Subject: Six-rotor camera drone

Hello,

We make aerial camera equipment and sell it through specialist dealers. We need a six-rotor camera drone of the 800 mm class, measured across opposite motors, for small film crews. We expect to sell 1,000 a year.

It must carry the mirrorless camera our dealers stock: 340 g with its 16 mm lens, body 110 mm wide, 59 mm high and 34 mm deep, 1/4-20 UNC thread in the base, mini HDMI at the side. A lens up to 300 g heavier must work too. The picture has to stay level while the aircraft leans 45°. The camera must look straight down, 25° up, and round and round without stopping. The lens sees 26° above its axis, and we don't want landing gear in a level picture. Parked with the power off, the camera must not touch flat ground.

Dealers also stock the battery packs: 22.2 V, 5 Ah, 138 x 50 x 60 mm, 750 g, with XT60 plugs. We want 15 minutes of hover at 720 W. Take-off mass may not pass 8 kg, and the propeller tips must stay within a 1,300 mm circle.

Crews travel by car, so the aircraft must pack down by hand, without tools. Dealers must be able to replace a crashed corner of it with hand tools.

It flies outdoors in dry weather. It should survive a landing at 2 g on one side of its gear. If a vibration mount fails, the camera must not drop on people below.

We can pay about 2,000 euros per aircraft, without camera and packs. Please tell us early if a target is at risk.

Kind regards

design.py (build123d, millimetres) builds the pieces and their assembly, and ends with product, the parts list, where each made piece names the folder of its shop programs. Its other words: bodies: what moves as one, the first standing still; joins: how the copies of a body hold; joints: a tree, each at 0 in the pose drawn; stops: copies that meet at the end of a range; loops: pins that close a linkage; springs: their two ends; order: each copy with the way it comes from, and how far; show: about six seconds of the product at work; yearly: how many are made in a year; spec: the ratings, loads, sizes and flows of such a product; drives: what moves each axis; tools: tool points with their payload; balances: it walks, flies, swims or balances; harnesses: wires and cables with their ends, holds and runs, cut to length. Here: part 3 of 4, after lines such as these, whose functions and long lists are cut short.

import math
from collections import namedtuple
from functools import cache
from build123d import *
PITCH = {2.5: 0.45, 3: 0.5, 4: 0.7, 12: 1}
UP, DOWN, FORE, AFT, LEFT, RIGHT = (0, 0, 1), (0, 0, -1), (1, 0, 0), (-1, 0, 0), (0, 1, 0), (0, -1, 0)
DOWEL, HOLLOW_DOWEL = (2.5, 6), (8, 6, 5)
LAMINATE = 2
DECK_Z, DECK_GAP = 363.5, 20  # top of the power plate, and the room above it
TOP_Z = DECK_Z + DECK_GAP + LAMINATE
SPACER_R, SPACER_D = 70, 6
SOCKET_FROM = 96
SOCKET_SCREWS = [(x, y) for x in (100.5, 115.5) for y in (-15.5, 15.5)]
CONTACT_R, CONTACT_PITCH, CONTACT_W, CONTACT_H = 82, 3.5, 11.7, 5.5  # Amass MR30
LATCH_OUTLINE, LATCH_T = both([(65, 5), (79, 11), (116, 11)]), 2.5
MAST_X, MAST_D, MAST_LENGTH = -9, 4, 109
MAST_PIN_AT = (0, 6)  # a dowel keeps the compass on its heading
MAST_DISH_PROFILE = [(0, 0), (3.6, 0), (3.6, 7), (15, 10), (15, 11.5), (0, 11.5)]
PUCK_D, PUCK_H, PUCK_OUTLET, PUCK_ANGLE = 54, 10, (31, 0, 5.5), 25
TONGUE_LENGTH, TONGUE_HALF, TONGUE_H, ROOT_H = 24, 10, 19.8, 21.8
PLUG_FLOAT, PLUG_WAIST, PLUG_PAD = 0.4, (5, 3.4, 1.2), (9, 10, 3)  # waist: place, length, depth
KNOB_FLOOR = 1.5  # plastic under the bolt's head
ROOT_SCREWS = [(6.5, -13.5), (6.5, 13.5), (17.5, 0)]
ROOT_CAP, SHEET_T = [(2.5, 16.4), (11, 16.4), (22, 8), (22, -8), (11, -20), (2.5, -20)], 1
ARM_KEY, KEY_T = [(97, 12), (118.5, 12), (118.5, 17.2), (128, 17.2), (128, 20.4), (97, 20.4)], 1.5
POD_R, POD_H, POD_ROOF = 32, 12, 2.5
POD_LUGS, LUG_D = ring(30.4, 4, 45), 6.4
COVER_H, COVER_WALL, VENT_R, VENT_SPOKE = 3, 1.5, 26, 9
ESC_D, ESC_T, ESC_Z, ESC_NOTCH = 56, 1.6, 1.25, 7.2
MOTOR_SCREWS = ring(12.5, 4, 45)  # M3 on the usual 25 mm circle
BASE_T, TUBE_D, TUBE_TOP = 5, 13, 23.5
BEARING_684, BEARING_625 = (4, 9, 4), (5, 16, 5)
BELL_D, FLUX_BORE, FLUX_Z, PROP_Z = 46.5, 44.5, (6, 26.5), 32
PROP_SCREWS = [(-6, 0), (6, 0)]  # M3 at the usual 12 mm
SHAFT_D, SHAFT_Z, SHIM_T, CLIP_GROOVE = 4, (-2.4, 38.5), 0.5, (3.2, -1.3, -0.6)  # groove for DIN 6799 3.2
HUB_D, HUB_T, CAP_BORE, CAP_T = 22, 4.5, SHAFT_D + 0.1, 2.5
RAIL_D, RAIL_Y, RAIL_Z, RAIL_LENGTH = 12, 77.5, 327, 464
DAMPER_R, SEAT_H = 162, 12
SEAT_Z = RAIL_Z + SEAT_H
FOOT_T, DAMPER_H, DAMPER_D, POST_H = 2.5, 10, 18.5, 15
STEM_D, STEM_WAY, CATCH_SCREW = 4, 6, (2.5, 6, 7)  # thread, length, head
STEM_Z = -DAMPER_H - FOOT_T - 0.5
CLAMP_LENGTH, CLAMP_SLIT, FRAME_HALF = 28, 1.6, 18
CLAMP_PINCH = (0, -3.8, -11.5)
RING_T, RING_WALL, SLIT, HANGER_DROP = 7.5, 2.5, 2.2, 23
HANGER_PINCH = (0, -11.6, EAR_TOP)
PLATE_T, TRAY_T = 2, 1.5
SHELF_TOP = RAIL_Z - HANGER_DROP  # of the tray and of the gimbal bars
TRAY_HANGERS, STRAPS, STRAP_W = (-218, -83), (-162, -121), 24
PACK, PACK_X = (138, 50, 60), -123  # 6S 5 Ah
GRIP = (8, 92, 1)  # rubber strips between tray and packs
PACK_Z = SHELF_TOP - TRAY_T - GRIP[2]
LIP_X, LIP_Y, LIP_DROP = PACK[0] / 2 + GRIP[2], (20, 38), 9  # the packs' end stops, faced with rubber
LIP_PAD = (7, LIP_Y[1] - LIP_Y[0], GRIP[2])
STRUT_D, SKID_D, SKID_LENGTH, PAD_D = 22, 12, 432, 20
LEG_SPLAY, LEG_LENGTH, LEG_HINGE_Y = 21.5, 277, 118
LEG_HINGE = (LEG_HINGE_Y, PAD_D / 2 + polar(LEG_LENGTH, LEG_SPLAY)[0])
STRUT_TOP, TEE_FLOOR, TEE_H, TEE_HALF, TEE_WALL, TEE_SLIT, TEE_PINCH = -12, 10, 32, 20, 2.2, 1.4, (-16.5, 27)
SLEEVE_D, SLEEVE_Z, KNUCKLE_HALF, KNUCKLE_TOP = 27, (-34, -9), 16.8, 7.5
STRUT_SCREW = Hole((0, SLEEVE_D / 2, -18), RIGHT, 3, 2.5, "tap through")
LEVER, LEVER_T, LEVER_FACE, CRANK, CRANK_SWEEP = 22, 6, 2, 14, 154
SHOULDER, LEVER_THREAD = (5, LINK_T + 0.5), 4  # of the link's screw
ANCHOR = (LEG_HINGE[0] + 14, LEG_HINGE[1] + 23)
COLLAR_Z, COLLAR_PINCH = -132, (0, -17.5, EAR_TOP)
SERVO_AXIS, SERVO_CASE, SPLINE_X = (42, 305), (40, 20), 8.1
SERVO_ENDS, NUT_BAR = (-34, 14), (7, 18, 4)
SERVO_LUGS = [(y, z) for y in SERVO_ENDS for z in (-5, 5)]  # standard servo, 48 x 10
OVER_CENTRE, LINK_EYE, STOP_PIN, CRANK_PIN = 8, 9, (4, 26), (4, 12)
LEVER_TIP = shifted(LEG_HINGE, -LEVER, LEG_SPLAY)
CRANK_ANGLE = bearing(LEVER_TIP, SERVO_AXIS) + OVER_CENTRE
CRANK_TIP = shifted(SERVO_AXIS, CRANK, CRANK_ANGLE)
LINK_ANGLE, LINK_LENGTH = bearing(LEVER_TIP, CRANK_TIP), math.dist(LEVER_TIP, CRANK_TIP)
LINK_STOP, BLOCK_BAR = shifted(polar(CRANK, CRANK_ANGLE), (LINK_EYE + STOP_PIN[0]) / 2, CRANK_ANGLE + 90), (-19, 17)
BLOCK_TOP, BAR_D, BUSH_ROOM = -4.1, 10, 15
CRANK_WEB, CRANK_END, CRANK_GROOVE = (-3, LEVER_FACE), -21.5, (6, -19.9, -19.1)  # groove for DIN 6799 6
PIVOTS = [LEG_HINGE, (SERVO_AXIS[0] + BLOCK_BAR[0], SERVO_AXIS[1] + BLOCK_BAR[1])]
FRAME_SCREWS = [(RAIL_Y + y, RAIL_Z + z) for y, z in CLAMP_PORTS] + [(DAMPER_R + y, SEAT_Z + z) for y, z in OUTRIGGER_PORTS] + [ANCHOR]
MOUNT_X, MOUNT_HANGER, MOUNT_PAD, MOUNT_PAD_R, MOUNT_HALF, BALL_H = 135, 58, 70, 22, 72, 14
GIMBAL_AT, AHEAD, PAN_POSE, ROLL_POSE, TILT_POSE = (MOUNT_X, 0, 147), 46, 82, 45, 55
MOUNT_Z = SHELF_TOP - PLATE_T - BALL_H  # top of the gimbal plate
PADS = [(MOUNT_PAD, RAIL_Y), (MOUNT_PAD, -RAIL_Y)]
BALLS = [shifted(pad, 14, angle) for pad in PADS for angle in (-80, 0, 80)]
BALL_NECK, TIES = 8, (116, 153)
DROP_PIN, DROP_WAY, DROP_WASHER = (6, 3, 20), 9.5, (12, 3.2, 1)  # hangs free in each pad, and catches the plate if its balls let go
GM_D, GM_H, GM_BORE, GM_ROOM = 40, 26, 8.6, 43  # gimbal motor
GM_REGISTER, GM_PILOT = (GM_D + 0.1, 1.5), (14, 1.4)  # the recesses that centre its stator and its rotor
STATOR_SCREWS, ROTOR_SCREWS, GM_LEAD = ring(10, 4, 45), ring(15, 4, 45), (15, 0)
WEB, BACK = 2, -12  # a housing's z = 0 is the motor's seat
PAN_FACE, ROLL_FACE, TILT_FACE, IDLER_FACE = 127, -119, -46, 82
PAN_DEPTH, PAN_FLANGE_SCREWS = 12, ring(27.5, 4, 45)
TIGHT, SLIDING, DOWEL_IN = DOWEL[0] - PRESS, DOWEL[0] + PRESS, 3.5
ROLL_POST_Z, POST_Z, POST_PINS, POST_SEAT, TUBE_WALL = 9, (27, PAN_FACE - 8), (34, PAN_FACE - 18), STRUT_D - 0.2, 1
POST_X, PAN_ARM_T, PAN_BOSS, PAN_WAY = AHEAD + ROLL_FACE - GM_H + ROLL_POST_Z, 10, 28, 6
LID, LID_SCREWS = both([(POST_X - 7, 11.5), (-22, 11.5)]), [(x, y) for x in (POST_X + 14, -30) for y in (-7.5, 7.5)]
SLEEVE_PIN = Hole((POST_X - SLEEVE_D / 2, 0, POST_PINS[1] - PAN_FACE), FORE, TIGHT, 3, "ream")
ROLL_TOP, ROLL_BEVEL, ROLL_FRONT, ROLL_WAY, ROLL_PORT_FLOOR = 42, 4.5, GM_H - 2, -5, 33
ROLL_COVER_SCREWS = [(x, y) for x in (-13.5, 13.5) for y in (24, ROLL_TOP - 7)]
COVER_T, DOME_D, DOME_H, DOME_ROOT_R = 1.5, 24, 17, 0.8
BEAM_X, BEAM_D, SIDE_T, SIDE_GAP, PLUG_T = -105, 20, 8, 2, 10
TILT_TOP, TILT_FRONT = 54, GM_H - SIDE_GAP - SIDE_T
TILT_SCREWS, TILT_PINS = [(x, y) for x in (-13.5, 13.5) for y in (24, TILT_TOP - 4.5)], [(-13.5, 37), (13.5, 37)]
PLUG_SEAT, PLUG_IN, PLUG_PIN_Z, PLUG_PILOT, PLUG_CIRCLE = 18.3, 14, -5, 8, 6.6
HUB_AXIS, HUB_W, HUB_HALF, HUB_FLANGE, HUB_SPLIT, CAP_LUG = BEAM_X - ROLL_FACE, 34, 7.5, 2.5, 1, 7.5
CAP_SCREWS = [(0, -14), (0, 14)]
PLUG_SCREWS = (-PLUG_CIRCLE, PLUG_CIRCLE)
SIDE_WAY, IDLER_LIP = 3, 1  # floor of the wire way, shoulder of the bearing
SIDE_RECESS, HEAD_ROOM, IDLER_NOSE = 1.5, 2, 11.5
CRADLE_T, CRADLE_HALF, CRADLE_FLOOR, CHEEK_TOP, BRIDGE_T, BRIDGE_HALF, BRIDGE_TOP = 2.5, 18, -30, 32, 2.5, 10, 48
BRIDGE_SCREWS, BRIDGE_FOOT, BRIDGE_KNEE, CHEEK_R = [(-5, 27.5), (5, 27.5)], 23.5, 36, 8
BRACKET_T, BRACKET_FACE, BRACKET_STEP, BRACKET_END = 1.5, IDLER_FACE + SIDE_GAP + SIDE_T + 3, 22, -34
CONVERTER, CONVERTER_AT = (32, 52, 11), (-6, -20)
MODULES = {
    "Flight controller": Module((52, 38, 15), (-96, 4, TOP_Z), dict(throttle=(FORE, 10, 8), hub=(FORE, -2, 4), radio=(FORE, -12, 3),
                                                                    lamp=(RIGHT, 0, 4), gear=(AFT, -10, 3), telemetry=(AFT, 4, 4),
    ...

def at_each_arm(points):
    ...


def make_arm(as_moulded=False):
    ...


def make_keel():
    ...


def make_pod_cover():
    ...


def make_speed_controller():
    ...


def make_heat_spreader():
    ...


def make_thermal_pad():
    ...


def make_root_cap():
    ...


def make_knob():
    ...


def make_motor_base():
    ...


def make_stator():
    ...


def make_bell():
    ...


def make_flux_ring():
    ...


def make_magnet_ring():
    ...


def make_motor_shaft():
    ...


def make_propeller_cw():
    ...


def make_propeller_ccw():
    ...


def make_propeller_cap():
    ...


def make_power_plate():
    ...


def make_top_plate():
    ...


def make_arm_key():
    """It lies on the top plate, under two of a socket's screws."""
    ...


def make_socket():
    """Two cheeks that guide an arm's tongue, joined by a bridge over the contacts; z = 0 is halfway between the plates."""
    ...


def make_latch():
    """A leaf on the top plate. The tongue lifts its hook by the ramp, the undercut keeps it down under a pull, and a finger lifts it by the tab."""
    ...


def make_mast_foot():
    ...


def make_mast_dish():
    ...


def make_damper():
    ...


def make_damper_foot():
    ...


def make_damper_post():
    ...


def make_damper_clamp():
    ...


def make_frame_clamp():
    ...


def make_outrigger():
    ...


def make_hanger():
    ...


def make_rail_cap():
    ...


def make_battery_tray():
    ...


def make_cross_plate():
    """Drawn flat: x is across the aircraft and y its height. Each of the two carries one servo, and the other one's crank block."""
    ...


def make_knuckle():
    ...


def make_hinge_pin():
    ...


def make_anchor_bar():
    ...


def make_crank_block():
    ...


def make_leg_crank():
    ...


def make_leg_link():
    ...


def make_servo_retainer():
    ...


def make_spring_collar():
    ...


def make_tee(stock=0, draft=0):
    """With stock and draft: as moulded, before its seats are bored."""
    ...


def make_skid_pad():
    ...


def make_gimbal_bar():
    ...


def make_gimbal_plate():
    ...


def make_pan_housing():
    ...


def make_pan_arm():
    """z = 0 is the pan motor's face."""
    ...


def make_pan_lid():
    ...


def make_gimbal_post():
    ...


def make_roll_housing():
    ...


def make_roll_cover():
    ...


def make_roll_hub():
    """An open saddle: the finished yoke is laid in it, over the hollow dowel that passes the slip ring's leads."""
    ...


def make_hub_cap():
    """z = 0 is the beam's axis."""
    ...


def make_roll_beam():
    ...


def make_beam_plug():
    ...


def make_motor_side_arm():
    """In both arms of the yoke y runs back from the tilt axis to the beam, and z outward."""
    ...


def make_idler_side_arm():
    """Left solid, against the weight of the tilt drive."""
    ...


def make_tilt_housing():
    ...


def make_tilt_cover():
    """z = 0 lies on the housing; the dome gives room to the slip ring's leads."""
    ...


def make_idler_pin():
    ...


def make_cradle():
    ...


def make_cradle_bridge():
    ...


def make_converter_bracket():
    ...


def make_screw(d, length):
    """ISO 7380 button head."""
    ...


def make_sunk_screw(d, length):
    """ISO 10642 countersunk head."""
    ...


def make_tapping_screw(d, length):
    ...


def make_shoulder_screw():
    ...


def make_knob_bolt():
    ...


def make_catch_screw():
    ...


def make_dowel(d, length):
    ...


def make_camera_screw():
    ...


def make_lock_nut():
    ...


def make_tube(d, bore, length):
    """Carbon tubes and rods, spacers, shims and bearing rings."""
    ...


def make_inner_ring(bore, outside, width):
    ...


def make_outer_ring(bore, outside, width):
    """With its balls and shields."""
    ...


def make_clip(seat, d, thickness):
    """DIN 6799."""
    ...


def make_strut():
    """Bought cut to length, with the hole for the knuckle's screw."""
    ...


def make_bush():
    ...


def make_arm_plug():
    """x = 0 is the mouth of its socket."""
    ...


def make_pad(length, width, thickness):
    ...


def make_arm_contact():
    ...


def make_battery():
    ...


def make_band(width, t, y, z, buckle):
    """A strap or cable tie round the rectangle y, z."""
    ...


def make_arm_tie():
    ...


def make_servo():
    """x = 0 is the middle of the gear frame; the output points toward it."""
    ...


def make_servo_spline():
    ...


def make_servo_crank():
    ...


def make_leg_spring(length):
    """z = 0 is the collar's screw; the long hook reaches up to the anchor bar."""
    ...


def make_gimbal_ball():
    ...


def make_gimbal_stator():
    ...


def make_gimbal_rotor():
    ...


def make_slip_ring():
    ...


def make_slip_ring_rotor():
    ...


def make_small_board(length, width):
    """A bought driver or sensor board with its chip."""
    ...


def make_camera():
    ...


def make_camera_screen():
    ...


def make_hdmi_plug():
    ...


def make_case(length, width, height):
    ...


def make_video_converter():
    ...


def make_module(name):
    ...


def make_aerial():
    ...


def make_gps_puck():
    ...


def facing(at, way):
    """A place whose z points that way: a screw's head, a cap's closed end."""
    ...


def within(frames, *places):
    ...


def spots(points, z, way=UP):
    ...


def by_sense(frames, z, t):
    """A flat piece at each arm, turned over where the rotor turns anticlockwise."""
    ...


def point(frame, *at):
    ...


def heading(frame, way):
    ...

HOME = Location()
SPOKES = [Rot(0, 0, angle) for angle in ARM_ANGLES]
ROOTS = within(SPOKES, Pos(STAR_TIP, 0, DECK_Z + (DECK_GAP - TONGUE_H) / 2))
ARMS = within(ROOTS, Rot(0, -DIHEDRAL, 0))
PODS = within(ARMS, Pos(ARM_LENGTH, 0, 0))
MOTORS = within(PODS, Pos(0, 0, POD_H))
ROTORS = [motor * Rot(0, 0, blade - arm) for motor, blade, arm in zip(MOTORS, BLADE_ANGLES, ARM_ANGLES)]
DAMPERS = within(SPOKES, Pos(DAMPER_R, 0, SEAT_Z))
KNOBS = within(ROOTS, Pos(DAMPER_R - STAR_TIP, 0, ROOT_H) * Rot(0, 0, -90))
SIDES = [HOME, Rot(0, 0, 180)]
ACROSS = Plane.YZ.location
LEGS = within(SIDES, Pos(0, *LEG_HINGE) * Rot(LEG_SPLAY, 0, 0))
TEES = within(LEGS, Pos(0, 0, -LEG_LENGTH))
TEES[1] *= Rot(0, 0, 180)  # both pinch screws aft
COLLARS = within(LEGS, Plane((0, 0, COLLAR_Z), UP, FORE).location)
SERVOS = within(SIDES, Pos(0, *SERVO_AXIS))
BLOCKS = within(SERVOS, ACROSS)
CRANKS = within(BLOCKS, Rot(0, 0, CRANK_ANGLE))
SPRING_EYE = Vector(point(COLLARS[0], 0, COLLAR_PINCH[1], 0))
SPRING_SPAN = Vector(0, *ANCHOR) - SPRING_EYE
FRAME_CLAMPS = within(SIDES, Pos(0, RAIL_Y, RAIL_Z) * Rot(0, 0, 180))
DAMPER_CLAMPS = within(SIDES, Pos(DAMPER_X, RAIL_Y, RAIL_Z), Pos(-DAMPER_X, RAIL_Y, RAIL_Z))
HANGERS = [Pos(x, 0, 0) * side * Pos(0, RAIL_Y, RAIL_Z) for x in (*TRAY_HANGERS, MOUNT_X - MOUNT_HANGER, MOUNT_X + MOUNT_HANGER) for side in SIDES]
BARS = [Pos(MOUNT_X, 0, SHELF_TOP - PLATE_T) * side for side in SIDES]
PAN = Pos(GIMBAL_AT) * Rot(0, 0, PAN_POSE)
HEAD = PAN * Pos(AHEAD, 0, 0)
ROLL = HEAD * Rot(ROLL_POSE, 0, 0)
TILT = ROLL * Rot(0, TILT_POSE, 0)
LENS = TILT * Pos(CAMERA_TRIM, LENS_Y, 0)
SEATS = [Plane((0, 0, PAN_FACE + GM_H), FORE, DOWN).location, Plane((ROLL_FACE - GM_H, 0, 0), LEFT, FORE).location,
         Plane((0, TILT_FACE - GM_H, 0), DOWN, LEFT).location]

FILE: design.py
GM_STATORS = PAN_SEAT, ROLL_SEAT, TILT_SEAT = [link * seat for link, seat in zip((Pos(GIMBAL_AT), HEAD, ROLL), SEATS)]
GM_ROTORS = [link * seat for link, seat in zip((PAN, ROLL, TILT), SEATS)]
HUB = GM_ROTORS[1] * Pos(0, 0, GM_H)
YOKE = MOTOR_SIDE, IDLER_SIDE = within([ROLL], Plane((0, TILT_FACE - SIDE_GAP, 0), UP, RIGHT).location, Plane((0, IDLER_FACE + SIDE_GAP, 0), DOWN, LEFT).location)
PAN_ARM = PAN * Pos(0, 0, PAN_FACE)
MAST = Pos(MAST_X, 0, TOP_Z)
DISH = MAST * Pos(0, 0, 12 + MAST_LENGTH - 8)
PUCK = DISH * Pos(0, 0, MAST_DISH_PROFILE[-1][1]) * Rot(0, 0, PUCK_ANGLE)
COUPLINGS = [Pos(-111, -90, 234) * Rot(0, 20, 0) * Rot(0, 0, 90), Pos(-224, -30, 205) * Rot(180, 0, 0)]
LAMP = LEGS[1] * Plane((STRUT_D / 2, 0, -112), UP, FORE).location

PLACES = {
    "Arm": ARMS,
    "Keel": ARMS,
    "Arm tie": ARMS[2:4],
    "Pod cover": PODS,
    "Pod screw": within(PODS, *spots(POD_LUGS, -COVER_H, DOWN)),
    "Speed controller": within(PODS, Pos(0, 0, ESC_Z)),
    "Thermal pad": within(PODS, Pos(0, 0, COVER_WALL - COVER_H + SHEET_T)),
    "Heat spreader": within(PODS, Pos(0, 0, COVER_WALL - COVER_H)),
    "Root cap": by_sense(ROOTS, ROOT_H, SHEET_T),
    "Root screw": within(ROOTS, *spots(ROOT_SCREWS, ROOT_H + SHEET_T)),
    "Arm plug": within(SPOKES, Pos(SOCKET_FROM, 0, DECK_Z)),
    "Plug pad": within(ROOTS, Pos(PLUG_WAIST[0] - TONGUE_LENGTH, 0, CONTACT_H)),
    "Knob": KNOBS,
    "Knob bolt": within(KNOBS, Pos(0, 0, KNOB_FLOOR)),
    "Motor base": MOTORS,
    "Stator": MOTORS,
    "Motor screw": within(MOTORS, *spots(MOTOR_SCREWS, -POD_ROOF, DOWN)),
    "Motor bearing outer": within(MOTORS, HOME, Pos(0, 0, TUBE_TOP - BEARING_684[2])),
    "Motor bearing inner": within(ROTORS, HOME, Pos(0, 0, TUBE_TOP - BEARING_684[2])),
    "Bell": ROTORS,
    "Flux ring": ROTORS,
    "Magnet ring": ROTORS,
    "Motor shaft": ROTORS,
    "Shaft shim": within(ROTORS, Pos(0, 0, -SHIM_T - 0.05)),
    "Shaft clip": within(ROTORS, Pos(0, 0, CLIP_GROOVE[2] - 0.62)),
    "Propeller CW": within(ROTORS[0::2], Pos(0, 0, PROP_Z)),
    "Propeller CCW": within(ROTORS[1::2], Pos(0, 0, PROP_Z)),
    "Propeller cap": within(ROTORS, Pos(0, 0, PROP_Z + HUB_T)),
    "Propeller screw": within(ROTORS, *spots(PROP_SCREWS, PROP_Z + HUB_T + CAP_T)),
    "Power plate": [Pos(0, 0, DECK_Z - LAMINATE)],
    "Top plate": [Pos(0, 0, TOP_Z - LAMINATE)],
    "Socket": within(SPOKES, Pos(0, 0, DECK_Z + DECK_GAP / 2)),
    "Arm key": by_sense(SPOKES, TOP_Z, KEY_T),
    "Socket screw": spots(at_each_arm(SOCKET_SCREWS), DECK_Z - LAMINATE, DOWN)
                    + [Pos(x, y, TOP_Z + (i + i // 4) % 2 * KEY_T) for i, (x, y) in enumerate(at_each_arm(SOCKET_SCREWS))],  # half of them on keys
    "Arm contact": within(SPOKES, Pos(0, 0, DECK_Z)),
    "Spacer": within(SPOKES, Pos(SPACER_R, 0, DECK_Z)),
    "Spacer screw": within(SPOKES, facing((SPACER_R, 0, DECK_Z - LAMINATE), DOWN)),
    "Latch": within(SPOKES, Pos(0, 0, TOP_Z)),
    "Latch screw": within(SPOKES, Pos(SPACER_R, 0, TOP_Z + LATCH_T)),
    "Mast foot": [MAST],
    "Mast pin": [MAST * Pos(*MAST_PIN_AT, -LAMINATE)],
    "Mast screw": [MAST * facing((0, 0, -LAMINATE), DOWN)],
    "Mast": [MAST * Pos(0, 0, 12)],
    "Mast dish": [DISH],
    "GPS puck": [PUCK],
    **{name: [Pos(module.at)] for name, module in MODULES.items()},
    "Aerial": [Pos(100, 10, TOP_Z + 15), Pos(-80, 10, TOP_Z + 15) * Rot(0, 0, 180)],
    "Rail": [Pos(-RAIL_LENGTH / 2, s * RAIL_Y, RAIL_Z) * ACROSS for s in (1, -1)],
    "Rail cap": [facing((e * RAIL_LENGTH / 2, s * RAIL_Y, RAIL_Z), (e, 0, 0)) for s in (1, -1) for e in (1, -1)],
    "Damper foot": DAMPERS,
    "Damper": within(DAMPERS, Pos(0, 0, FOOT_T)),
    "Damper post": within(DAMPERS, Pos(0, 0, FOOT_T + DAMPER_H)),
    "Catch screw": within(DAMPERS, facing((0, 0, FOOT_T + DAMPER_H + STEM_Z), DOWN)),
    "Damper clamp": DAMPER_CLAMPS,
    "Frame clamp": FRAME_CLAMPS,
    "Clamp screw": within(FRAME_CLAMPS + DAMPER_CLAMPS, facing(CLAMP_PINCH, RIGHT)),
    "Hanger": HANGERS,
    "Hanger screw": within(HANGERS, Pos(HANGER_PINCH)),
    "Shelf screw": [hanger * facing((0, 0, -HANGER_DROP - (TRAY_T if i < 4 else PLATE_T)), DOWN) for i, hanger in enumerate(HANGERS)],
    "Battery tray": [Pos(0, 0, SHELF_TOP - TRAY_T)],

    "Grip strip": [Pos(PACK_X + s * (LIP_X - 9.5), 0, PACK_Z) for s in (1, -1)],
    "Lip pad": within([Pos(PACK_X, 0, SHELF_TOP - TRAY_T - LIP_DROP) * side for side in SIDES],
                      *(Plane((LIP_X, s * sum(LIP_Y) / 2, LIP_PAD[0] / 2), UP, AFT).location for s in (1, -1))),
    "Battery": [Pos(PACK_X, s * PACK[1] / 2, PACK_Z) for s in (-1, 1)],
    "Battery strap": [Pos(x, 0, PACK_Z) for x in STRAPS],
    "Cross plate": within(SIDES, Pos(FRAME_HALF, 0, 0) * ACROSS),
    "Outrigger": within(SIDES, Pos(0, DAMPER_R, SEAT_Z)),
    "Anchor bar": within(SIDES, Pos(0, *ANCHOR) * ACROSS),
    "Hinge pin": within(SIDES, Pos(0, *LEG_HINGE) * ACROSS),
    "Frame screw": within(SIDES, *(facing((FRAME_HALF + PLATE_T, s * y, z), FORE) for s in (1, -1) for y, z in FRAME_SCREWS)),
    "Pivot screw": within(SIDES, *(facing((FRAME_HALF + PLATE_T, s * y, z), FORE) for s in (1, -1) for y, z in PIVOTS)),
    "Servo": SERVOS,
    "Servo crank": within(SERVOS, Rot(CRANK_ANGLE, 0, 0)),
    "Servo spline": SERVOS,
    "Spline screw": within(SERVOS, facing((SPLINE_X - 0.8, 0, 0), AFT)),
    "Servo screw": within(SERVOS, *(facing((FRAME_HALF + PLATE_T + 2.5, y, z), FORE) for y, z in SERVO_LUGS)),
    "Servo retainer": within(SERVOS, *(Pos(FRAME_HALF - NUT_BAR[2], y, 0) * ACROSS for y in SERVO_ENDS)),
    "Leg link": within(SIDES, Pos(LEVER_FACE + 0.25, *LEVER_TIP) * ACROSS * Rot(0, 0, LINK_ANGLE)),
    "Crank block": BLOCKS,
    "Crank bush": within(BLOCKS, Pos(0, 0, BLOCK_TOP), facing((0, 0, -FRAME_HALF), DOWN)),
    "Link stop": within(BLOCKS, Pos(*LINK_STOP, LEVER_FACE + SHOULDER[1] - STOP_PIN[1])),
    "Leg crank": CRANKS,
    "Crank pin": within(CRANKS, Pos(CRANK, 0, CRANK_WEB[0])),
    "Crank clip": within(CRANKS, Pos(0, 0, CRANK_GROOVE[1] + 0.02)),
    "Lever screw": within(SIDES, facing((LEVER_FACE + SHOULDER[1], *LEVER_TIP), FORE)),
    "Leg spring": within(SIDES, Plane(SPRING_EYE, FORE, SPRING_SPAN).location),
    "Knuckle": LEGS,
    "Bush": within(LEGS, facing((KNUCKLE_HALF, 0, 0), FORE), facing((-KNUCKLE_HALF, 0, 0), AFT)),
    "Strut": within(LEGS, Pos(0, 0, TEE_FLOOR - LEG_LENGTH)),
    "Strut screw": within(LEGS, facing(STRUT_SCREW.at, LEFT)),
    "Spring collar": COLLARS,
    "Collar screw": within(COLLARS, Pos(COLLAR_PINCH)),
    "Tee": TEES,
    "Tee screw": within(TEES, facing((TEE_PINCH[0], -4, TEE_PINCH[1]), RIGHT)),
    "Tee nut": within(TEES, facing((TEE_PINCH[0], 4, TEE_PINCH[1]), LEFT)),
    "Skid": within(TEES, Pos(-SKID_LENGTH / 2, 0, 0) * ACROSS),
    "Skid pad": within(TEES, facing((SKID_LENGTH / 2, 0, 0), FORE), facing((-SKID_LENGTH / 2, 0, 0), AFT)),
    "Status lamp": [LAMP],
    "Gimbal bar": BARS,
    "Gimbal ball": within(BARS, *spots(BALLS, -BALL_H / 2)),
    "Drop pin": within(BARS, *spots(PADS, 0, DOWN)),
    "Drop washer": within(BARS, *spots(PADS, -DROP_PIN[2], DOWN)),
    "Drop screw": within(BARS, *spots(PADS, PLATE_T)) + within(BARS, *spots(PADS, -DROP_PIN[2] - DROP_WASHER[2], DOWN)),
    "Gimbal plate": [Pos(MOUNT_X, 0, MOUNT_Z - PLATE_T)],
    "Cable tie": [Pos(x, -MOUNT_HALF, MOUNT_Z) for x in TIES],
    "Pan housing": [PAN_SEAT],
    "Flange screw": within([PAN_SEAT], *spots(PAN_FLANGE_SCREWS, PAN_DEPTH + PLATE_T)),
    "Gimbal stator": GM_STATORS,
    "Gimbal rotor": GM_ROTORS,
    "Slip ring": GM_STATORS,
    "Slip ring rotor": GM_ROTORS,
    "Stator screw": within(GM_STATORS, *spots(STATOR_SCREWS, -WEB, DOWN)),
    "Rotor screw": within(GM_ROTORS, *spots(ROTOR_SCREWS, GM_H + HUB_FLANGE)),
    "Driver board": within(GM_STATORS[1:], Pos(0, -14.2, -WEB) * Rot(180, 0, 0)),
    "Pan arm": [PAN_ARM],
    "Pan lid": [PAN_ARM],
    "Lid screw": within([PAN_ARM], *spots(LID_SCREWS, SHEET_T)),
    "Gimbal post": [PAN * Pos(POST_X, 0, 0)],
    "Post pin": [PAN_ARM * facing(SLEEVE_PIN.at, FORE)],
    "Hollow dowel": [ROLL_SEAT * Pos(0, POST_PINS[0], ROLL_WAY), HUB * Pos(0, 0, GM_PILOT[1])],
    "Roll housing": [ROLL_SEAT],
    "Roll cover": [ROLL_SEAT * Pos(0, 0, BACK) * Rot(0, 180, 0)],
    "Roll cover screw": within([ROLL_SEAT], *spots(ROLL_COVER_SCREWS, BACK - COVER_T, DOWN)),
    "Roll hub": [HUB],
    "Hub cap": [HUB * Pos(0, 0, HUB_AXIS)],
    "Hub screw": within([HUB], *spots(CAP_SCREWS, HUB_AXIS + CAP_LUG)),
    "Roll beam": [ROLL * Plane((BEAM_X, 0, 0), FORE, LEFT).location],
    "Beam plug": within(YOKE, Pos(0, -BEAM_X, -PLUG_T)),
    "Plug pin": within(YOKE, facing((0, -BEAM_X - BEAM_D / 2, PLUG_PIN_Z - PLUG_T), LEFT)),
    "Side arm pin": within(YOKE, Pos(0, PLUG_CIRCLE - BEAM_X, -DOWEL_IN)),
    "Side arm screw": within(YOKE, *spots([(x, -BEAM_X) for x in PLUG_SCREWS], SIDE_T)),
    "Motor side arm": [MOTOR_SIDE],
    "Idler side arm": [IDLER_SIDE],
    "Tilt housing": [TILT_SEAT],
    "Housing pin": within([TILT_SEAT], *spots(TILT_PINS, TILT_FRONT - DOWEL_IN)),
    "Housing screw": within([MOTOR_SIDE], *spots(TILT_SCREWS, HEAD_ROOM, DOWN)),
    "Tilt cover": [TILT_SEAT * Pos(0, 0, BACK) * Rot(0, 180, 0)],
    "Tilt cover screw": within([TILT_SEAT], *spots(TILT_SCREWS, BACK - COVER_T, DOWN)),
    "Idler bearing outer": [IDLER_SIDE * Pos(0, 0, IDLER_LIP)],
    "Idler bearing inner": [IDLER_SIDE * Pos(0, 0, IDLER_LIP)],
    "Idler pin": [IDLER_SIDE * Pos(0, 0, -SIDE_GAP)],
    "Idler screw": [TILT * facing((0, IDLER_FACE - CRADLE_T, 0), RIGHT)],
    "Converter bracket": [TILT],
    "Bracket screw": within([TILT], *(facing((x, IDLER_FACE + BRACKET_T, z), LEFT) for x, z in BRIDGE_SCREWS)),
    "Video converter": [TILT * Plane((CONVERTER_AT[0], BRACKET_FACE, CONVERTER_AT[1]), FORE, LEFT).location],
    "Cradle": [TILT],
    "Cradle bridge": [TILT],
    "Bridge screw": within([TILT], *(facing((x, TILT_FACE, z), RIGHT) for x, z in BRIDGE_SCREWS)),
    "Camera gyro": [TILT * Plane((0, TILT_FACE + CRADLE_T, -21), FORE, LEFT).location],
    "Camera": [LENS],
    "Camera screen": [LENS],
    "HDMI plug": [LENS],
    "Camera screw": [LENS * facing((0, 0, CRADLE_FLOOR - CRADLE_T), DOWN)],
}


def placed(name, piece):
    return [place * piece for place in PLACES[name]]


if __name__ == "__main__":
    assembly = Compound(children=[
        *placed("Cross plate", make_cross_plate()),  # Cross plate
        *placed("Frame clamp", make_frame_clamp()),  # Frame clamp
        *placed("Outrigger", make_outrigger()),  # Outrigger
        *placed("Anchor bar", make_anchor_bar()),  # Anchor bar
        *placed("Hinge pin", make_hinge_pin()),  # Hinge pin
        *placed("Frame screw", make_screw(3, 8)),  # Frame screw
        *placed("Pivot screw", make_screw(4, 8)),  # Pivot screw
        *placed("Servo", make_servo()),  # Servo
        *placed("Servo crank", make_servo_crank()),  # Servo crank
        *placed("Servo spline", make_servo_spline()),  # Servo spline
        *placed("Spline screw", make_screw(3, 6)),  # Spline screw
        *placed("Servo screw", make_screw(3, 8)),  # Servo screw
        *placed("Servo retainer", make_servo_retainer()),  # Servo retainer
        *placed("Leg link", make_leg_link()),  # Leg link
        *placed("Crank block", make_crank_block()),  # Crank block
        *placed("Crank bush", make_bush()),  # Crank bush
        *placed("Link stop", make_dowel(*STOP_PIN)),  # Link stop
        *placed("Leg crank", make_leg_crank()),  # Leg crank
        *placed("Crank pin", make_dowel(*CRANK_PIN)),  # Crank pin
        *placed("Crank clip", make_clip(CRANK_GROOVE[0], 12, 0.7)),  # Crank clip
        *placed("Lever screw", make_shoulder_screw()),  # Lever screw
        *placed("Leg spring", make_leg_spring(SPRING_SPAN.length)),  # Leg spring
        *placed("Knuckle", make_knuckle()),  # Knuckle
        *placed("Bush", make_bush()),  # Bush
        *placed("Strut", make_strut()),  # Strut
        *placed("Strut screw", make_screw(3, 6)),  # Strut screw
        *placed("Spring collar", make_spring_collar()),  # Spring collar
        *placed("Collar screw", make_screw(3, 10)),  # Collar screw
        *placed("Tee", make_tee()),  # Tee
        *placed("Tee screw", make_screw(3, 14)),  # Tee screw
        *placed("Tee nut", make_lock_nut()),  # Tee nut
        *placed("Skid", make_tube(SKID_D, SKID_D - 2, SKID_LENGTH)),  # Skid
        *placed("Skid pad", make_skid_pad()),  # Skid pad
        *placed("Status lamp", make_case(24, 12, 9)),  # Status lamp
        *placed("Rail", make_tube(RAIL_D, RAIL_D - 2, RAIL_LENGTH)),  # Rail
        *placed("Rail cap", make_rail_cap()),  # Rail cap
        *placed("Damper clamp", make_damper_clamp()),  # Damper clamp
        *placed("Clamp screw", make_screw(3, 10)),  # Clamp screw
        *placed("Damper foot", make_damper_foot()),  # Damper foot
        *placed("Damper", make_damper()),  # Damper
        *placed("Damper post", make_damper_post()),  # Damper post
        *placed("Catch screw", make_catch_screw()),  # Catch screw
        *placed("Hanger", make_hanger()),  # Hanger
        *placed("Hanger screw", make_screw(3, 10)),  # Hanger screw
        *placed("Shelf screw", make_screw(3, 8)),  # Shelf screw
        *placed("Battery tray", make_battery_tray()),  # Battery tray
        *placed("Grip strip", make_pad(*GRIP)),  # Grip strip
        *placed("Lip pad", make_pad(*LIP_PAD)),  # Lip pad
        *placed("Battery", make_battery()),  # Battery
        *placed("Battery strap", make_band(STRAP_W, 1.5, (-PACK[1], PACK[1]), (-PACK[2], SHELF_TOP - PACK_Z), -12)),  # Battery strap
        *placed("Gear controller", make_module("Gear controller")),  # Gear controller
        *placed("Telemetry radio", make_module("Telemetry radio")),  # Telemetry radio

        *placed("Power plate", make_power_plate()),  # Power plate
        *placed("Top plate", make_top_plate()),  # Top plate
        *placed("Socket", make_socket()),  # Socket
        *placed("Socket screw", make_tapping_screw(2.9, 9.5)),  # Socket screw
        *placed("Arm contact", make_arm_contact()),  # Arm contact
        *placed("Spacer", make_tube(SPACER_D, 3, DECK_GAP)),  # Spacer
        *placed("Spacer screw", make_screw(3, 8)),  # Spacer screw
        *placed("Arm key", make_arm_key()),  # Arm key
        *placed("Latch", make_latch()),  # Latch
        *placed("Latch screw", make_screw(3, 10)),  # Latch screw
        *placed("Mast foot", make_mast_foot()),  # Mast foot
        *placed("Mast pin", make_dowel(*DOWEL)),  # Mast pin
        *placed("Mast screw", make_screw(3, 8)),  # Mast screw
        *placed("Mast", make_tube(MAST_D, 0, MAST_LENGTH)),  # Mast
        *placed("Mast dish", make_mast_dish()),  # Mast dish
        *placed("GPS puck", make_gps_puck()),  # GPS puck
        *placed("Flight controller", make_module("Flight controller")),  # Flight controller
        *placed("Receiver", make_module("Receiver")),  # Receiver
        *placed("Aerial", make_aerial()),  # Aerial
        *placed("Bus hub", make_module("Bus hub")),  # Bus hub
        *placed("Inertial unit", make_module("Inertial unit")),  # Inertial unit
        *placed("Power unit", make_module("Power unit")),  # Power unit

        *placed("Arm", make_arm()),  # Arm
        *placed("Keel", make_keel()),  # Keel
        *placed("Arm tie", make_arm_tie()),  # Arm tie
        *placed("Pod cover", make_pod_cover()),  # Pod cover
        *placed("Pod screw", make_tapping_screw(2.2, 9.5)),  # Pod screw
        *placed("Speed controller", make_speed_controller()),  # Speed controller
        *placed("Thermal pad", make_thermal_pad()),  # Thermal pad
        *placed("Heat spreader", make_heat_spreader()),  # Heat spreader
        *placed("Root cap", make_root_cap()),  # Root cap
        *placed("Root screw", make_tapping_screw(2.2, 6.5)),  # Root screw
        *placed("Arm plug", make_arm_plug()),  # Arm plug
        *placed("Plug pad", make_pad(*PLUG_PAD)),  # Plug pad
        *placed("Knob", make_knob()),  # Knob
        *placed("Knob bolt", make_knob_bolt()),  # Knob bolt
        *placed("Motor base", make_motor_base()),  # Motor base
        *placed("Stator", make_stator()),  # Stator
        *placed("Motor screw", make_screw(3, 8)),  # Motor screw
        *placed("Motor bearing outer", make_outer_ring(*BEARING_684)),  # Motor bearing outer
        *placed("Motor bearing inner", make_inner_ring(*BEARING_684)),  # Motor bearing inner
        *placed("Bell", make_bell()),  # Bell
        *placed("Flux ring", make_flux_ring()),  # Flux ring
        *placed("Magnet ring", make_magnet_ring()),  # Magnet ring
        *placed("Motor shaft", make_motor_shaft()),  # Motor shaft
        *placed("Shaft shim", make_tube(6, SHAFT_D + 0.1, SHIM_T)),  # Shaft shim
        *placed("Shaft clip", make_clip(CLIP_GROOVE[0], 7, 0.6)),  # Shaft clip
        *placed("Propeller CW", make_propeller_cw()),  # Propeller CW
        *placed("Propeller CCW", make_propeller_ccw()),  # Propeller CCW
        *placed("Propeller cap", make_propeller_cap()),  # Propeller cap
        *placed("Propeller screw", make_sunk_screw(3, 14)),  # Propeller screw

        *placed("Gimbal bar", make_gimbal_bar()),  # Gimbal bar
        *placed("Gimbal ball", make_gimbal_ball()),  # Gimbal ball
        *placed("Drop pin", make_tube(*DROP_PIN)),  # Drop pin
        *placed("Drop washer", make_tube(*DROP_WASHER)),  # Drop washer
        *placed("Drop screw", make_screw(3, 8)),  # Drop screw
        *placed("Gimbal plate", make_gimbal_plate()),  # Gimbal plate
        *placed("Gimbal controller", make_module("Gimbal controller")),  # Gimbal controller
        *placed("Video transmitter", make_module("Video transmitter")),  # Video transmitter
        *placed("Cable tie", make_band(4.8, 1.2, (0, 36), (-PLATE_T, 27), 8)),  # Cable tie
        *placed("Pan housing", make_pan_housing()),  # Pan housing
        *placed("Flange screw", make_screw(2.5, 6)),  # Flange screw
        *placed("Gimbal stator", make_gimbal_stator()),  # Gimbal stator
        *placed("Gimbal rotor", make_gimbal_rotor()),  # Gimbal rotor
        *placed("Slip ring", make_slip_ring()),  # Slip ring
        *placed("Slip ring rotor", make_slip_ring_rotor()),  # Slip ring rotor
        *placed("Stator screw", make_screw(2.5, 6)),  # Stator screw
        *placed("Rotor screw", make_screw(2.5, 6)),  # Rotor screw
        *placed("Driver board", make_small_board(22, 8)),  # Driver board
        *placed("Pan arm", make_pan_arm()),  # Pan arm
        *placed("Pan lid", make_pan_lid()),  # Pan lid
        *placed("Lid screw", make_screw(2.5, 6)),  # Lid screw
        *placed("Gimbal post", make_gimbal_post()),  # Gimbal post
        *placed("Post pin", make_dowel(*DOWEL)),  # Post pin
        *placed("Hollow dowel", make_tube(*HOLLOW_DOWEL)),  # Hollow dowel
        *placed("Roll housing", make_roll_housing()),  # Roll housing
        *placed("Roll cover", make_roll_cover()),  # Roll cover
        *placed("Roll cover screw", make_screw(2.5, 6)),  # Roll cover screw
        *placed("Roll hub", make_roll_hub()),  # Roll hub
        *placed("Roll beam", make_roll_beam()),  # Roll beam
        *placed("Hub cap", make_hub_cap()),  # Hub cap
        *placed("Hub screw", make_screw(2.5, 12)),  # Hub screw
        *placed("Beam plug", make_beam_plug()),  # Beam plug
        *placed("Plug pin", make_dowel(*DOWEL)),  # Plug pin
        *placed("Side arm pin", make_dowel(*DOWEL)),  # Side arm pin
        *placed("Motor side arm", make_motor_side_arm()),  # Motor side arm
        *placed("Idler side arm", make_idler_side_arm()),  # Idler side arm
        *placed("Side arm screw", make_screw(2.5, 12)),  # Side arm screw
        *placed("Tilt housing", make_tilt_housing()),  # Tilt housing
        *placed("Housing pin", make_dowel(*DOWEL)),  # Housing pin
        *placed("Housing screw", make_screw(2.5, 12)),  # Housing screw
        *placed("Tilt cover", make_tilt_cover()),  # Tilt cover
        *placed("Tilt cover screw", make_screw(2.5, 6)),  # Tilt cover screw
        *placed("Idler bearing outer", make_outer_ring(*BEARING_625)),  # Idler bearing outer
        *placed("Idler bearing inner", make_inner_ring(*BEARING_625)),  # Idler bearing inner
        *placed("Idler pin", make_idler_pin()),  # Idler pin
        *placed("Idler screw", make_screw(2.5, 6)),  # Idler screw
        *placed("Converter bracket", make_converter_bracket()),  # Converter bracket
        *placed("Bracket screw", make_screw(2.5, 8)),  # Bracket screw
        *placed("Video converter", make_video_converter()),  # Video converter
        *placed("Cradle", make_cradle()),  # Cradle
        *placed("Cradle bridge", make_cradle_bridge()),  # Cradle bridge
        *placed("Bridge screw", make_screw(2.5, 5)),  # Bridge screw
        *placed("Camera gyro", make_small_board(18, 9)),  # Camera gyro
        *placed("Camera", make_camera()),  # Camera
        *placed("Camera screen", make_camera_screen()),  # Camera screen
        *placed("HDMI plug", make_hdmi_plug()),  # HDMI plug
        *placed("Camera screw", make_camera_screw()),  # Camera screw
    ])


# The parts list

ANODISED, BLACK, CARBON, RUBBER = "#18191d anodised", "#1c1e24 plastic", "#202228 plastic", "black rubber"
ALLOY, SHEET_ALLOY, NYLON = "aluminium 6061-T6", "aluminium 5052-H32", "PA6-GF30"
BLADE = NYLON


def thread(d, start, end, male=False, pitch=None):
    return {"male": male, "d": d, "pitch": pitch or PITCH[d], "from": start, "to": end}


def unit(name, grams, finish=BLACK, **more):
    return {"bought": name, "grams": grams, "finish": finish, **more}


MADE = {
    (NYLON, BLACK): ["Arm", "Keel", "Pod cover", "Socket", "Knob", "Tee", "Tilt cover"],
    (BLADE, "#232838 plastic"): ["Propeller CW", "Propeller CCW"],
    ("PA6", BLACK): ["Latch"],
    ("silicone", "#5cc4ee rubber"): ["Damper"],
    ("silicone", "grey rubber"): ["Thermal pad"],
    ("rubber EPDM", RUBBER): ["Rail cap", "Skid pad"],
    ("FR4", BLACK): ["Speed controller", "Power plate", "Top plate"],
    (ALLOY, ANODISED): ["Motor base", "Bell", "Propeller cap", "Mast foot", "Mast dish", "Damper foot", "Damper post", "Outrigger", "Hanger",
                        "Knuckle", "Anchor bar", "Spring collar", "Pan housing", "Pan arm", "Roll housing", "Roll hub", "Roll beam", "Beam plug",
                        "Motor side arm", "Idler side arm", "Tilt housing", "Leg link", "Servo retainer", "Crank block", "Leg crank",
                        "Cross plate", "Gimbal bar", "Gimbal plate", "Gimbal post", "Hub cap"],
    ("aluminium 6063-T6", ANODISED): ["Damper clamp", "Frame clamp"],
    (SHEET_ALLOY, ANODISED): ["Root cap", "Arm key", "Heat spreader", "Pan lid", "Roll cover", "Cradle", "Cradle bridge", "Battery tray", "Converter bracket"],
    ("mild steel S235", "black paint"): ["Flux ring"],
    ("stainless steel 420", "stainless steel"): ["Motor shaft"],
    ("stainless steel 303", "stainless steel"): ["Hinge pin", "Idler pin"],
}
STANDARD = {
    "ISO7380 M3x6": ["Spline screw", "Strut screw"],
    "ISO7380 M3x8": ["Frame screw", "Servo screw", "Shelf screw", "Spacer screw", "Mast screw", "Motor screw", "Drop screw"],
    "ISO7380 M3x10": ["Collar screw", "Clamp screw", "Hanger screw", "Latch screw"],
    "ISO10642 M3x14": ["Propeller screw"],
    "ISO7380 M3x14": ["Tee screw"],
    "ISO7380 M4x8": ["Pivot screw"],
    "ISO7380 M2.5x5": ["Bridge screw"],
    "ISO7380 M2.5x6": ["Flange screw", "Stator screw", "Rotor screw", "Lid screw", "Roll cover screw", "Tilt cover screw", "Idler screw"],
    "ISO7380 M2.5x8": ["Bracket screw"],
    "ISO7380 M2.5x12": ["Side arm screw", "Hub screw", "Housing screw"],
    "TAPPING 2.9x9.5": ["Socket screw"],
    "TAPPING 2.2x9.5": ["Pod screw"],
    "TAPPING 2.2x6.5": ["Root screw"],
    "ISO4017 M4x30": ["Knob bolt"],
    "ISO10511 M3": ["Tee nut"],
    "DIN6799 3.2": ["Shaft clip"],
    "DIN6799 6": ["Crank clip"],
    "ISO2338 2.5x6": ["Mast pin", "Post pin", "Plug pin", "Side arm pin", "Housing pin"],
    "ISO2338 4x12": ["Crank pin"],
    "ISO2338 4x26": ["Link stop"],
    "BEARING 684": ["Motor bearing outer", "Motor bearing inner"],
    "BEARING 625": ["Idler bearing outer", "Idler bearing inner"],
}
SERVO = "standard servo 40 x 20, 7.4 V, 2 N m, metal gears, potentiometer"
GIMBAL_MOTOR = "brushless gimbal motor 40 x 26, 24 V, 0.2 N m, hollow shaft, two preloaded bearings, magnetic encoder"
SLIP_RING = "capsule slip ring 8.5 mm, 8 ways of 1 A"  # supply and ground take two ways each, wired here as one
CAMERA = "mirrorless camera with 16 mm lens and its own cell"
BUSH = unit("flanged polymer plain bush 8 x 10 x 7", 0.4, "dark grey plastic", material="acetal (POM)")
STANDOFF = unit("round aluminium standoff M3, 6 x 20", 1.2, ANODISED, material=ALLOY, threads=[thread(3, [0, 0, 0], [0, 0, DECK_GAP])])
PIECES = {
    **{name: {"folder": name.lower().replace(" ", "_"), "material": material, "finish": finish}
       for (material, finish), names in MADE.items() for name in names},
    **{name: {"bought": size} for size, names in STANDARD.items() for name in names},
    "Stator": unit("wound stator 41 x 14 of a brushless outrunner motor, 24 slots, 320 rpm/V, 22.2 V 360 W", 78, "copper"),
    "Magnet ring": unit("rotor magnet set 44.4 x 41.5 x 14, 22 poles, N45SH", 18, "nickel"),
    "Shaft shim": {"bought": "shim washer 4 x 6 x 0.5", "finish": "brass", "material": "brass C260"},  # picked to leave 0.05 to 0.15 of end play
    "Spacer": STANDOFF,
    "Drop pin": STANDOFF,
    "Drop washer": unit("penny washer 3.2 x 12 x 1", 0.8, "blackened steel", material="stainless steel 304"),
    "Hollow dowel": unit("hollow dowel 8 x 6 x 5, deburred", 0.9, "stainless steel", material="stainless steel 303"),
    "Catch screw": unit("wafer-head screw M2.5 x 6, head 7", 0.5, "stainless steel", material="stainless steel 304",
                        threads=[thread(CATCH_SCREW[0], [0, 0, 0], [0, 0, -CATCH_SCREW[1]], male=True)]),
    "Grip strip": unit("self-adhesive rubber strip 8 x 1 x 92", 0.9, RUBBER, material="rubber EPDM"),
    "Lip pad": unit("self-adhesive rubber pad 7 x 18 x 1", 0.15, RUBBER, material="rubber EPDM"),
    "Arm tie": unit("cable tie 4.8 x 120", 0.6, "white plastic", material="PA6", flexible=True),
    "Arm plug": unit("Amass MR30-M plug", 1.5, "yellow plastic"),
    "Plug pad": unit("double-sided foam pad 9 x 10 x 3", 0.1, "grey rubber", material="foam"),
    "Arm contact": unit("Amass MR30PW-FB board socket", 2, "yellow plastic"),
    "Battery": unit("lithium-polymer battery pack 6S 22.2 V 5 Ah 25C, with balance lead", 750, "#2a5588 plastic"),
    "Battery strap": unit("hook-and-loop strap 24 x 400", 8, "#2c4478 fabric", material="fabric"),
    "Cable tie": unit("cable tie 4.8 x 200", 1, "#c8e03c plastic", material="PA6", flexible=True),
    "Rail": unit("carbon fibre tube 12 x 10", 25, CARBON),
    "Skid": unit("carbon fibre tube 12 x 10 x 432", 23, CARBON),
    "Strut": unit("carbon fibre tube 22 x 20", 26, CARBON),
    "Mast": unit("carbon fibre rod 4 mm", 2, "#6a6468 plastic"),
    "Bush": BUSH,
    "Crank bush": BUSH,
    "Leg spring": unit("extension spring 0.7 x 7, coil 21 long when free, 0.28 N/mm, one long hook", 2.2, "stainless steel", material="stainless steel 304"),
    "Gimbal ball": unit("gimbal damping ball 16 x 22, 300 g", 2.5, RUBBER, material="silicone"),
    "Lever screw": unit("shoulder screw 5 x 3.5, M4, class 12.9", 2.5, "blackened steel", material="alloy steel 42CrMo4",
                        threads=[thread(LEVER_THREAD, [0, 0, -SHOULDER[1]], [0, 0, -SHOULDER[1] - LEVER_T], male=True)]),
    "Servo": unit(SERVO, 58),
    "Servo spline": unit(SERVO, 2, "stainless steel", threads=[thread(3, [SPLINE_X, 0, 0], [SPLINE_X + 7, 0, 0])]),
    "Servo crank": unit("slotted aluminium horn, 25 teeth, 13 to 15 mm", 2.5, ANODISED, material=ALLOY),
    "Gimbal stator": unit(GIMBAL_MOTOR, 74, ANODISED, threads=[thread(2.5, [x, y, 0], [x, y, 5]) for x, y in STATOR_SCREWS]),
    "Gimbal rotor": unit(GIMBAL_MOTOR, 44, ANODISED, threads=[thread(2.5, [x, y, GM_H], [x, y, GM_H - 4.5]) for x, y in ROTOR_SCREWS]),
    "Slip ring": unit(SLIP_RING, 3),
    "Slip ring rotor": unit(SLIP_RING, 1),
    "Driver board": unit("gimbal motor driver board, 26 V 1.5 A, CAN", 2, "green plastic"),
    "Camera gyro": unit("gyro sensor board, 26 V, CAN", 1.5, "green plastic"),
    "Video converter": unit("HDMI to composite video converter, 26 V 1 W, with camera control from CAN", 22),
    "HDMI plug": unit("flat right-angle mini HDMI plug for a 20-way ribbon", 2),
    "Camera": unit(CAMERA, 336, threads=[thread(6.35, [0, 0, CRADLE_FLOOR], [0, 0, CRADLE_FLOOR + 6.5], pitch=1.27)]),
    "Camera screen": unit(CAMERA, 4, "#2c3480 plastic"),
    "Camera screw": unit("camera screw 1/4-20 UNC x 7", 4, "stainless steel", threads=[thread(6.35, [0, 0, 0], [0, 0, -7], True, 1.27)]),
    "Flight controller": unit("multirotor flight controller, 5 V 1.5 W", 40),
    "Inertial unit": unit("inertial sensor unit with barometer, 5 V 0.5 W, CAN", 40, "grey plastic"),
    "Power unit": unit("power regulator module, 26 V in, two separate current-limited outputs of 5 V 1 A, low-voltage warning", 25),
    "Bus hub": unit("CAN hub, four sockets", 5, "white plastic"),
    "GPS puck": unit("GPS and compass module, 5 V 0.4 W, CAN", 27, "white plastic"),
    "Receiver": unit("radio control receiver 2.4 GHz, 5 V 0.5 W", 15),
    "Aerial": unit("paddle aerial 2.4 GHz on a self-adhesive foot", 2),
    "Telemetry radio": unit("telemetry radio 915 MHz with stub aerial, 5 V 0.5 W", 24),
    "Status lamp": unit("status LED module, 5 V 0.5 W", 5, "white plastic"),
    "Gear controller": unit("retract controller, 26 V in, two servo outputs of 7.4 V 3 A", 18),
    "Gimbal controller": unit("gimbal control unit with pan driver, 26 V 2 A", 55),
    "Video transmitter": unit("video transmitter 5.8 GHz with patch aerial, 12 V 2 W", 30),
}


def copies(name, k=0, of=1):
    """The copies of a piece, or the k-th of so many equal shares of them."""
    count = len(PLACES[name]) // of
    return [f"{name}-{k * count + i + 1}" for i in range(count)]


def share(k, of, *names):
    return [copy for name in names for copy in copies(name, k, of)]


def propeller(k):
    return f"Propeller {'CCW' if k % 2 else 'CW'}-{k // 2 + 1}"


# Links and axes

HANDS = ("left", "right")
GIMBAL_AXES = ("pan", "roll", "tilt")
TURNING, STANDING = ("Gimbal rotor", "Slip ring rotor", "Rotor screw"), ("Gimbal stator", "Slip ring", "Stator screw")
BODIES = {
    "frame": ["Cross plate-1"],
    **{f"rotor {k + 1}": [propeller(k), *share(k, 6, "Bell", "Flux ring", "Magnet ring", "Motor shaft", "Motor bearing inner", "Shaft shim",
                                               "Shaft clip", "Propeller cap", "Propeller screw")] for k in range(6)},
    **{f"{hand} leg": share(k, 2, "Knuckle", "Bush", "Strut", "Spring collar", "Collar screw", "Tee", "Tee screw", "Tee nut", "Skid", "Skid pad",
                            "Lever screw", "Strut screw") + ["Status lamp-1"] * k for k, hand in enumerate(HANDS)},
    **{f"{hand} crank": share(k, 2, "Servo spline", "Servo crank", "Spline screw", "Leg crank", "Crank pin", "Crank clip")
       for k, hand in enumerate(HANDS)},
    **{f"{hand} link": copies("Leg link", k, 2) for k, hand in enumerate(HANDS)},
    "pan": [*share(0, 3, *TURNING), *share(1, 3, *STANDING), "Driver board-1", "Hollow dowel-1",
            *share(0, 1, "Pan arm", "Pan lid", "Lid screw", "Gimbal post", "Post pin", "Roll housing", "Roll cover", "Roll cover screw")],
    "roll": [*share(1, 3, *TURNING), *share(2, 3, *STANDING), "Driver board-2", "Hollow dowel-2",
             *share(0, 1, "Roll hub", "Roll beam", "Hub cap", "Hub screw", "Beam plug", "Plug pin", "Side arm pin", "Side arm screw", "Motor side arm",
                    "Idler side arm", "Tilt housing", "Housing pin", "Housing screw", "Tilt cover", "Tilt cover screw", "Idler bearing outer")],
    "tilt": [*share(2, 3, *TURNING), *share(0, 1, "Cradle", "Cradle bridge", "Bridge screw", "Idler pin", "Idler screw", "Idler bearing inner",
                                            "Converter bracket", "Bracket screw", "Video converter", "Camera gyro", "Camera", "Camera screen",
                                            "HDMI plug", "Camera screw")],
}


def hinge(name, on, frame, axis, **more):
    return {"name": name, "type": "hinge", "on": on, "moves": name, "at": point(frame, 0, 0, 0), "axis": heading(frame, axis), **more}


# Links and legs follow the cranks through the loops; a leg swings 71 degrees
JOINTS = [
    *(hinge(f"rotor {k + 1}", "frame", MOTORS[k], UP) for k in range(6)),
    *(joint for k, hand in enumerate(HANDS) for joint in (
        hinge(f"{hand} crank", "frame", SERVOS[k], AFT, range=[0, CRANK_SWEEP], lifted=True),  # over the top, clear of the pan arm
        hinge(f"{hand} link", f"{hand} crank", SIDES[k] * Pos(4, *CRANK_TIP), FORE),
        hinge(f"{hand} leg", "frame", LEGS[k], FORE))),
    hinge("pan", "frame", PAN_ARM, UP),
    hinge("roll", "pan", HEAD * Pos(ROLL_FACE, 0, 0), FORE, range=[-60 - ROLL_POSE, 60 - ROLL_POSE]),
    hinge("tilt", "roll", ROLL * Pos(0, TILT_FACE, 0), LEFT, range=[-45 - TILT_POSE, 90 - TILT_POSE]),
]
DRIVES = [
    *({"joint": f"rotor {k + 1}", "by": share(k, 6, "Stator", "Magnet ring"), "rated": 0.3, "peak": 0.5, "speed": 7100 * 6} for k in range(6)),
    *({"joint": f"{hand} crank", "by": share(k, 2, "Servo", "Servo spline"), "rated": 1, "peak": 2, "speed": 60} for k, hand in enumerate(HANDS)),
    *({"joint": axis, "by": share(k, 3, "Gimbal stator", "Gimbal rotor"), "rated": 0.2, "peak": 0.4, "speed": speed}
      for k, (axis, speed) in enumerate(zip(GIMBAL_AXES, (120, 60, 120)))),
]


def joined(first, second, how):
    """Each copy of the first piece with its own copy of the second."""
    a, b = copies(first), copies(second)
    return [[copy, b[i * len(b) // len(a)], how] for i, copy in enumerate(a)]

# Every screw into metal, but for the knobs and the camera screw, is set with thread locker
JOINS = [
    *(join for row in (
        ("Stator", "Motor base", "glue"), ("Motor bearing outer", "Motor base", "press"), ("Motor shaft", "Bell", "press"),
        ("Magnet ring", "Flux ring", "glue"),
        ("Flux ring", "Bell", "press"),  # with retaining compound
        ("Motor bearing inner", "Motor shaft", "press"), ("Idler bearing inner", "Idler pin", "press"),  # push fits by hand
        ("Servo crank", "Servo spline", "press"),  # pushed on the spline's teeth and screwed
        ("Keel", "Arm", "weld"), ("Plug pad", "Arm", "glue"), ("Arm plug", "Plug pad", "glue"),
        ("Arm contact", "Power plate", "solder"), ("Arm", "Latch", "snap"), ("Knob", "Knob bolt", "overmould"),
        ("Damper", "Damper foot", "overmould"), ("Damper", "Damper post", "overmould"), ("Mast", "Mast foot", "glue"), ("Mast", "Mast dish", "glue"),
        ("Frame clamp", "Rail", "clamp"), ("Damper clamp", "Rail", "clamp"), ("Rail cap", "Rail", "press"),
        ("Crank bush", "Crank block", "press"), ("Link stop", "Crank block", "press"), ("Crank pin", "Leg crank", "press"),
        ("Mast pin", "Mast foot", "press"),
        ("Bush", "Knuckle", "press"), ("Strut", "Knuckle", "glue"), ("Spring collar", "Strut", "clamp"), ("Tee", "Strut", "clamp"),
        ("Skid pad", "Skid", "press"), ("Skid", "Tee", "glue"),  # run in from the strut's socket, with the skid in place
        ("Gimbal ball", "Gimbal bar", "snap"), ("Gimbal ball", "Gimbal plate", "snap"),
        ("Cable tie", "Gimbal plate", "tie"), ("Cable tie", "Video transmitter", "tie"),
        ("Slip ring", "Gimbal stator", "glue"), ("Slip ring rotor", "Gimbal rotor", "glue"),
        ("Gimbal post", "Pan arm", "glue"), ("Gimbal post", "Roll housing", "glue"), ("Beam plug", "Roll beam", "glue"),
        ("Post pin", "Pan arm", "press"), ("Plug pin", "Beam plug", "press"),
        ("Side arm pin", "Beam plug", "press"), ("Housing pin", "Tilt housing", "press"), ("HDMI plug", "Camera", "press"),
        ("Idler bearing outer", "Idler side arm", "press"),
        ("Camera screen", "Camera", "glue"),  # the display's bonded cover glass
    ) for join in joined(*row)),
    *([hanger, f"Rail-{i % 2 + 1}", "clamp"] for i, hanger in enumerate(copies("Hanger"))),
    *([tie, f"Arm-{i}", "tie"] for i, tie in enumerate(copies("Arm tie"), 3)),
    *([dowel, seat, "press"] for dowel, seat in zip(copies("Hollow dowel"), ("Roll housing-1", "Roll hub-1"))),
    # Drawn tight and closed by hook and loop
    *([strap, held, "tie"] for strap in copies("Battery strap") for held in share(0, 1, "Battery tray", "Battery")),
    # Stuck on with double-sided foam tape
    *([stuck, on, "glue"] for on, some in {
        "Mast dish-1": ["GPS puck-1"], "Top plate-1": ["Flight controller-1", "Receiver-1", "Bus hub-1"],
        "Power plate-1": ["Inertial unit-1", "Power unit-1"], "Receiver-1": ["Aerial-1"], "Flight controller-1": ["Aerial-2"],
        "Battery tray-1": ["Telemetry radio-1", *share(0, 1, "Grip strip", "Lip pad")], "Cross plate-2": ["Gear controller-1"], "Strut-2": ["Status lamp-1"],
        "Gimbal plate-1": ["Gimbal controller-1"], "Roll housing-1": ["Driver board-1"], "Tilt housing-1": ["Driver board-2"],
        "Converter bracket-1": ["Video converter-1"], "Cradle-1": ["Camera gyro-1"],
    }.items() for stuck in some),
]


# Order of assembly

def place_of(copy):
    name, _, number = copy.rpartition("-")
    return PLACES[name][int(number) - 1]


def put(names, way=UP, travel=40, frame=None):
    """Steps that bring copies in; way is in each copy's own axes, or in those of frame."""
    by_way = {}
    for copy in [names] if isinstance(names, str) else names:
        by_way.setdefault(tuple(heading(frame or place_of(copy), way)), []).append(copy)
    return [{"put": same, "from": list(direction), "travel": travel} for direction, same in by_way.items()]


def group(name, first, *steps):
    return [{"group": name, "steps": [{"put": [first]}, *(step for some in steps for step in some)]}]


def arm_steps(k):
    n = k + 1

    def own(*names):
        return share(k, 6, *names)

    lower, upper = zip(own("Motor bearing outer"), own("Motor bearing inner"))
    return [
        *group(f"bell {n}", f"Bell-{n}", put(own("Motor shaft"), DOWN), put(own("Flux ring"), DOWN), put(own("Magnet ring"), DOWN)),
        # A tube anvil backs the upper bearing's inner ring through the empty lower seat while the shaft goes in. The lower bearing
        # follows under a sleeve that bears on both its rings, with the base's flange in a collet and the shaft's tip on a stop
        *group(f"motor {n}", f"Motor base-{n}", put(own("Stator")), put(upper), put(f"@bell {n}", frame=MOTORS[k]), put(lower, DOWN),
               put(own("Shaft shim"), DOWN), put(own("Shaft clip"), AFT)),
        *group(f"arm {n}", f"Arm-{n}", put(own("Keel"), DOWN), put(f"@motor {n}", frame=MOTORS[k]), put(own("Motor screw")),
               put(own("Speed controller"), DOWN), put(own("Plug pad"), DOWN), put(own("Arm plug"), DOWN, frame=ARMS[k]),
               put(own("Thermal pad"), DOWN), put(own("Heat spreader"), DOWN), put(own("Pod cover"), DOWN),
               put(own("Pod screw")), put(own("Root cap"), frame=ROOTS[k]), put(own("Root screw"))),
        *group(f"damper {n}", f"Damper foot-{n}", put(own("Damper")), put(own("Damper post")), put(own("Catch screw"))),
        *group(f"knob {n}", f"Knob bolt-{n}", put(own("Knob"))),
    ]


def leg_steps(k):
    def own(*names):
        return share(k, 2, *names)

    n, hand = k + 1, HANDS[k]
    return [
        *group(f"{hand} skid", f"Tee-{n}", put(own("Skid"), travel=260), put(own("Skid pad"))),
        *group(f"{hand} leg", f"Knuckle-{n}", put(own("Bush")), put(own("Strut"), DOWN), put(own("Strut screw")), put(own("Spring collar"), AFT, 160),
               put(f"@{hand} skid", DOWN, frame=LEGS[k]), put(own("Tee screw")), put(own("Tee nut"))),
        *group(f"{hand} crank", f"Leg crank-{n}", put(own("Crank pin"))),
        *group(f"{hand} block", f"Crank block-{n}", put(own("Crank bush")), put(own("Link stop")), put(f"@{hand} crank", frame=BLOCKS[k]),
               put(own("Crank clip"), AFT)),
        *group(f"{hand} servo", f"Cross plate-{n}", put(own("Servo", "Servo spline"), FORE), put(own("Servo retainer"), DOWN), put(own("Servo screw")),
               put(own("Servo crank"), AFT), put(own("Spline screw"))),
    ]


def gimbal_motor_steps(k):
    """Motor, screws and slip ring into a housing."""
    return [*put(share(k, 3, "Gimbal stator", "Gimbal rotor"), frame=GM_STATORS[k]), *put(copies("Stator screw", k, 3)),
            *put(share(k, 3, "Slip ring", "Slip ring rotor"), DOWN, frame=GM_STATORS[k])]


ORDER = [
    *group("mast foot", "Mast foot-1", put("Mast pin-1", DOWN)),
    *group("top", "Top plate-1", put("@mast foot", frame=HOME), put("Mast screw-1"), put("Mast-1"), put("Mast dish-1"), put("GPS puck-1")),
    *group("centre", "Power plate-1", put(copies("Arm contact")), put(copies("Socket")), put(copies("Socket screw", 0, 2)),
           put(copies("Spacer")), put(copies("Spacer screw")), put(["Inertial unit-1", "Power unit-1"]), put("@top", frame=HOME),
           put(copies("Arm key"), frame=HOME), put(copies("Socket screw", 1, 2)), put(copies("Latch")), put(copies("Latch screw")),
           put(["Flight controller-1", "Receiver-1", "Bus hub-1"]), put(copies("Aerial"))),
    *(step for k in range(6) for step in arm_steps(k)),
    *group("tilt drive", "Tilt housing-1", put(copies("Housing pin")), gimbal_motor_steps(2), put("Driver board-2")),
    *group("saddle", "Roll hub-1", put("Hollow dowel-2", DOWN)),
    *group("roll drive", "Roll housing-1", gimbal_motor_steps(1), put("Driver board-1"), put("@saddle", frame=HUB), put(copies("Rotor screw", 1, 3))),
    *group("pan link", "Pan arm-1", put("Gimbal post-1", DOWN), put("Post pin-1", DOWN), put("@roll drive", DOWN, frame=HOME),
           put("Hollow dowel-1", DOWN), put("Pan lid-1"), put(copies("Lid screw"))),
    *(step for n in (1, 2) for step in group(f"beam plug {n}", f"Beam plug-{n}", put(f"Side arm pin-{n}"))),
    *group("yoke", "Roll beam-1", *(put(f"@beam plug {n}", frame=side) for n, side in enumerate(YOKE, 1)), put(copies("Plug pin"), DOWN),
           put("Motor side arm-1"), put(copies("Side arm screw", 0, 2))),
    # The pin is pressed in on the bench, where a tube anvil reaches the inner ring through the arm's lip
    *group("idler arm", "Idler side arm-1", put(["Idler bearing outer-1", "Idler bearing inner-1"]), put("Idler pin-1")),
    {"group": "camera", "steps": [{"put": ["Camera-1", "Camera screen-1"]}, *put("HDMI plug-1", LEFT)]},
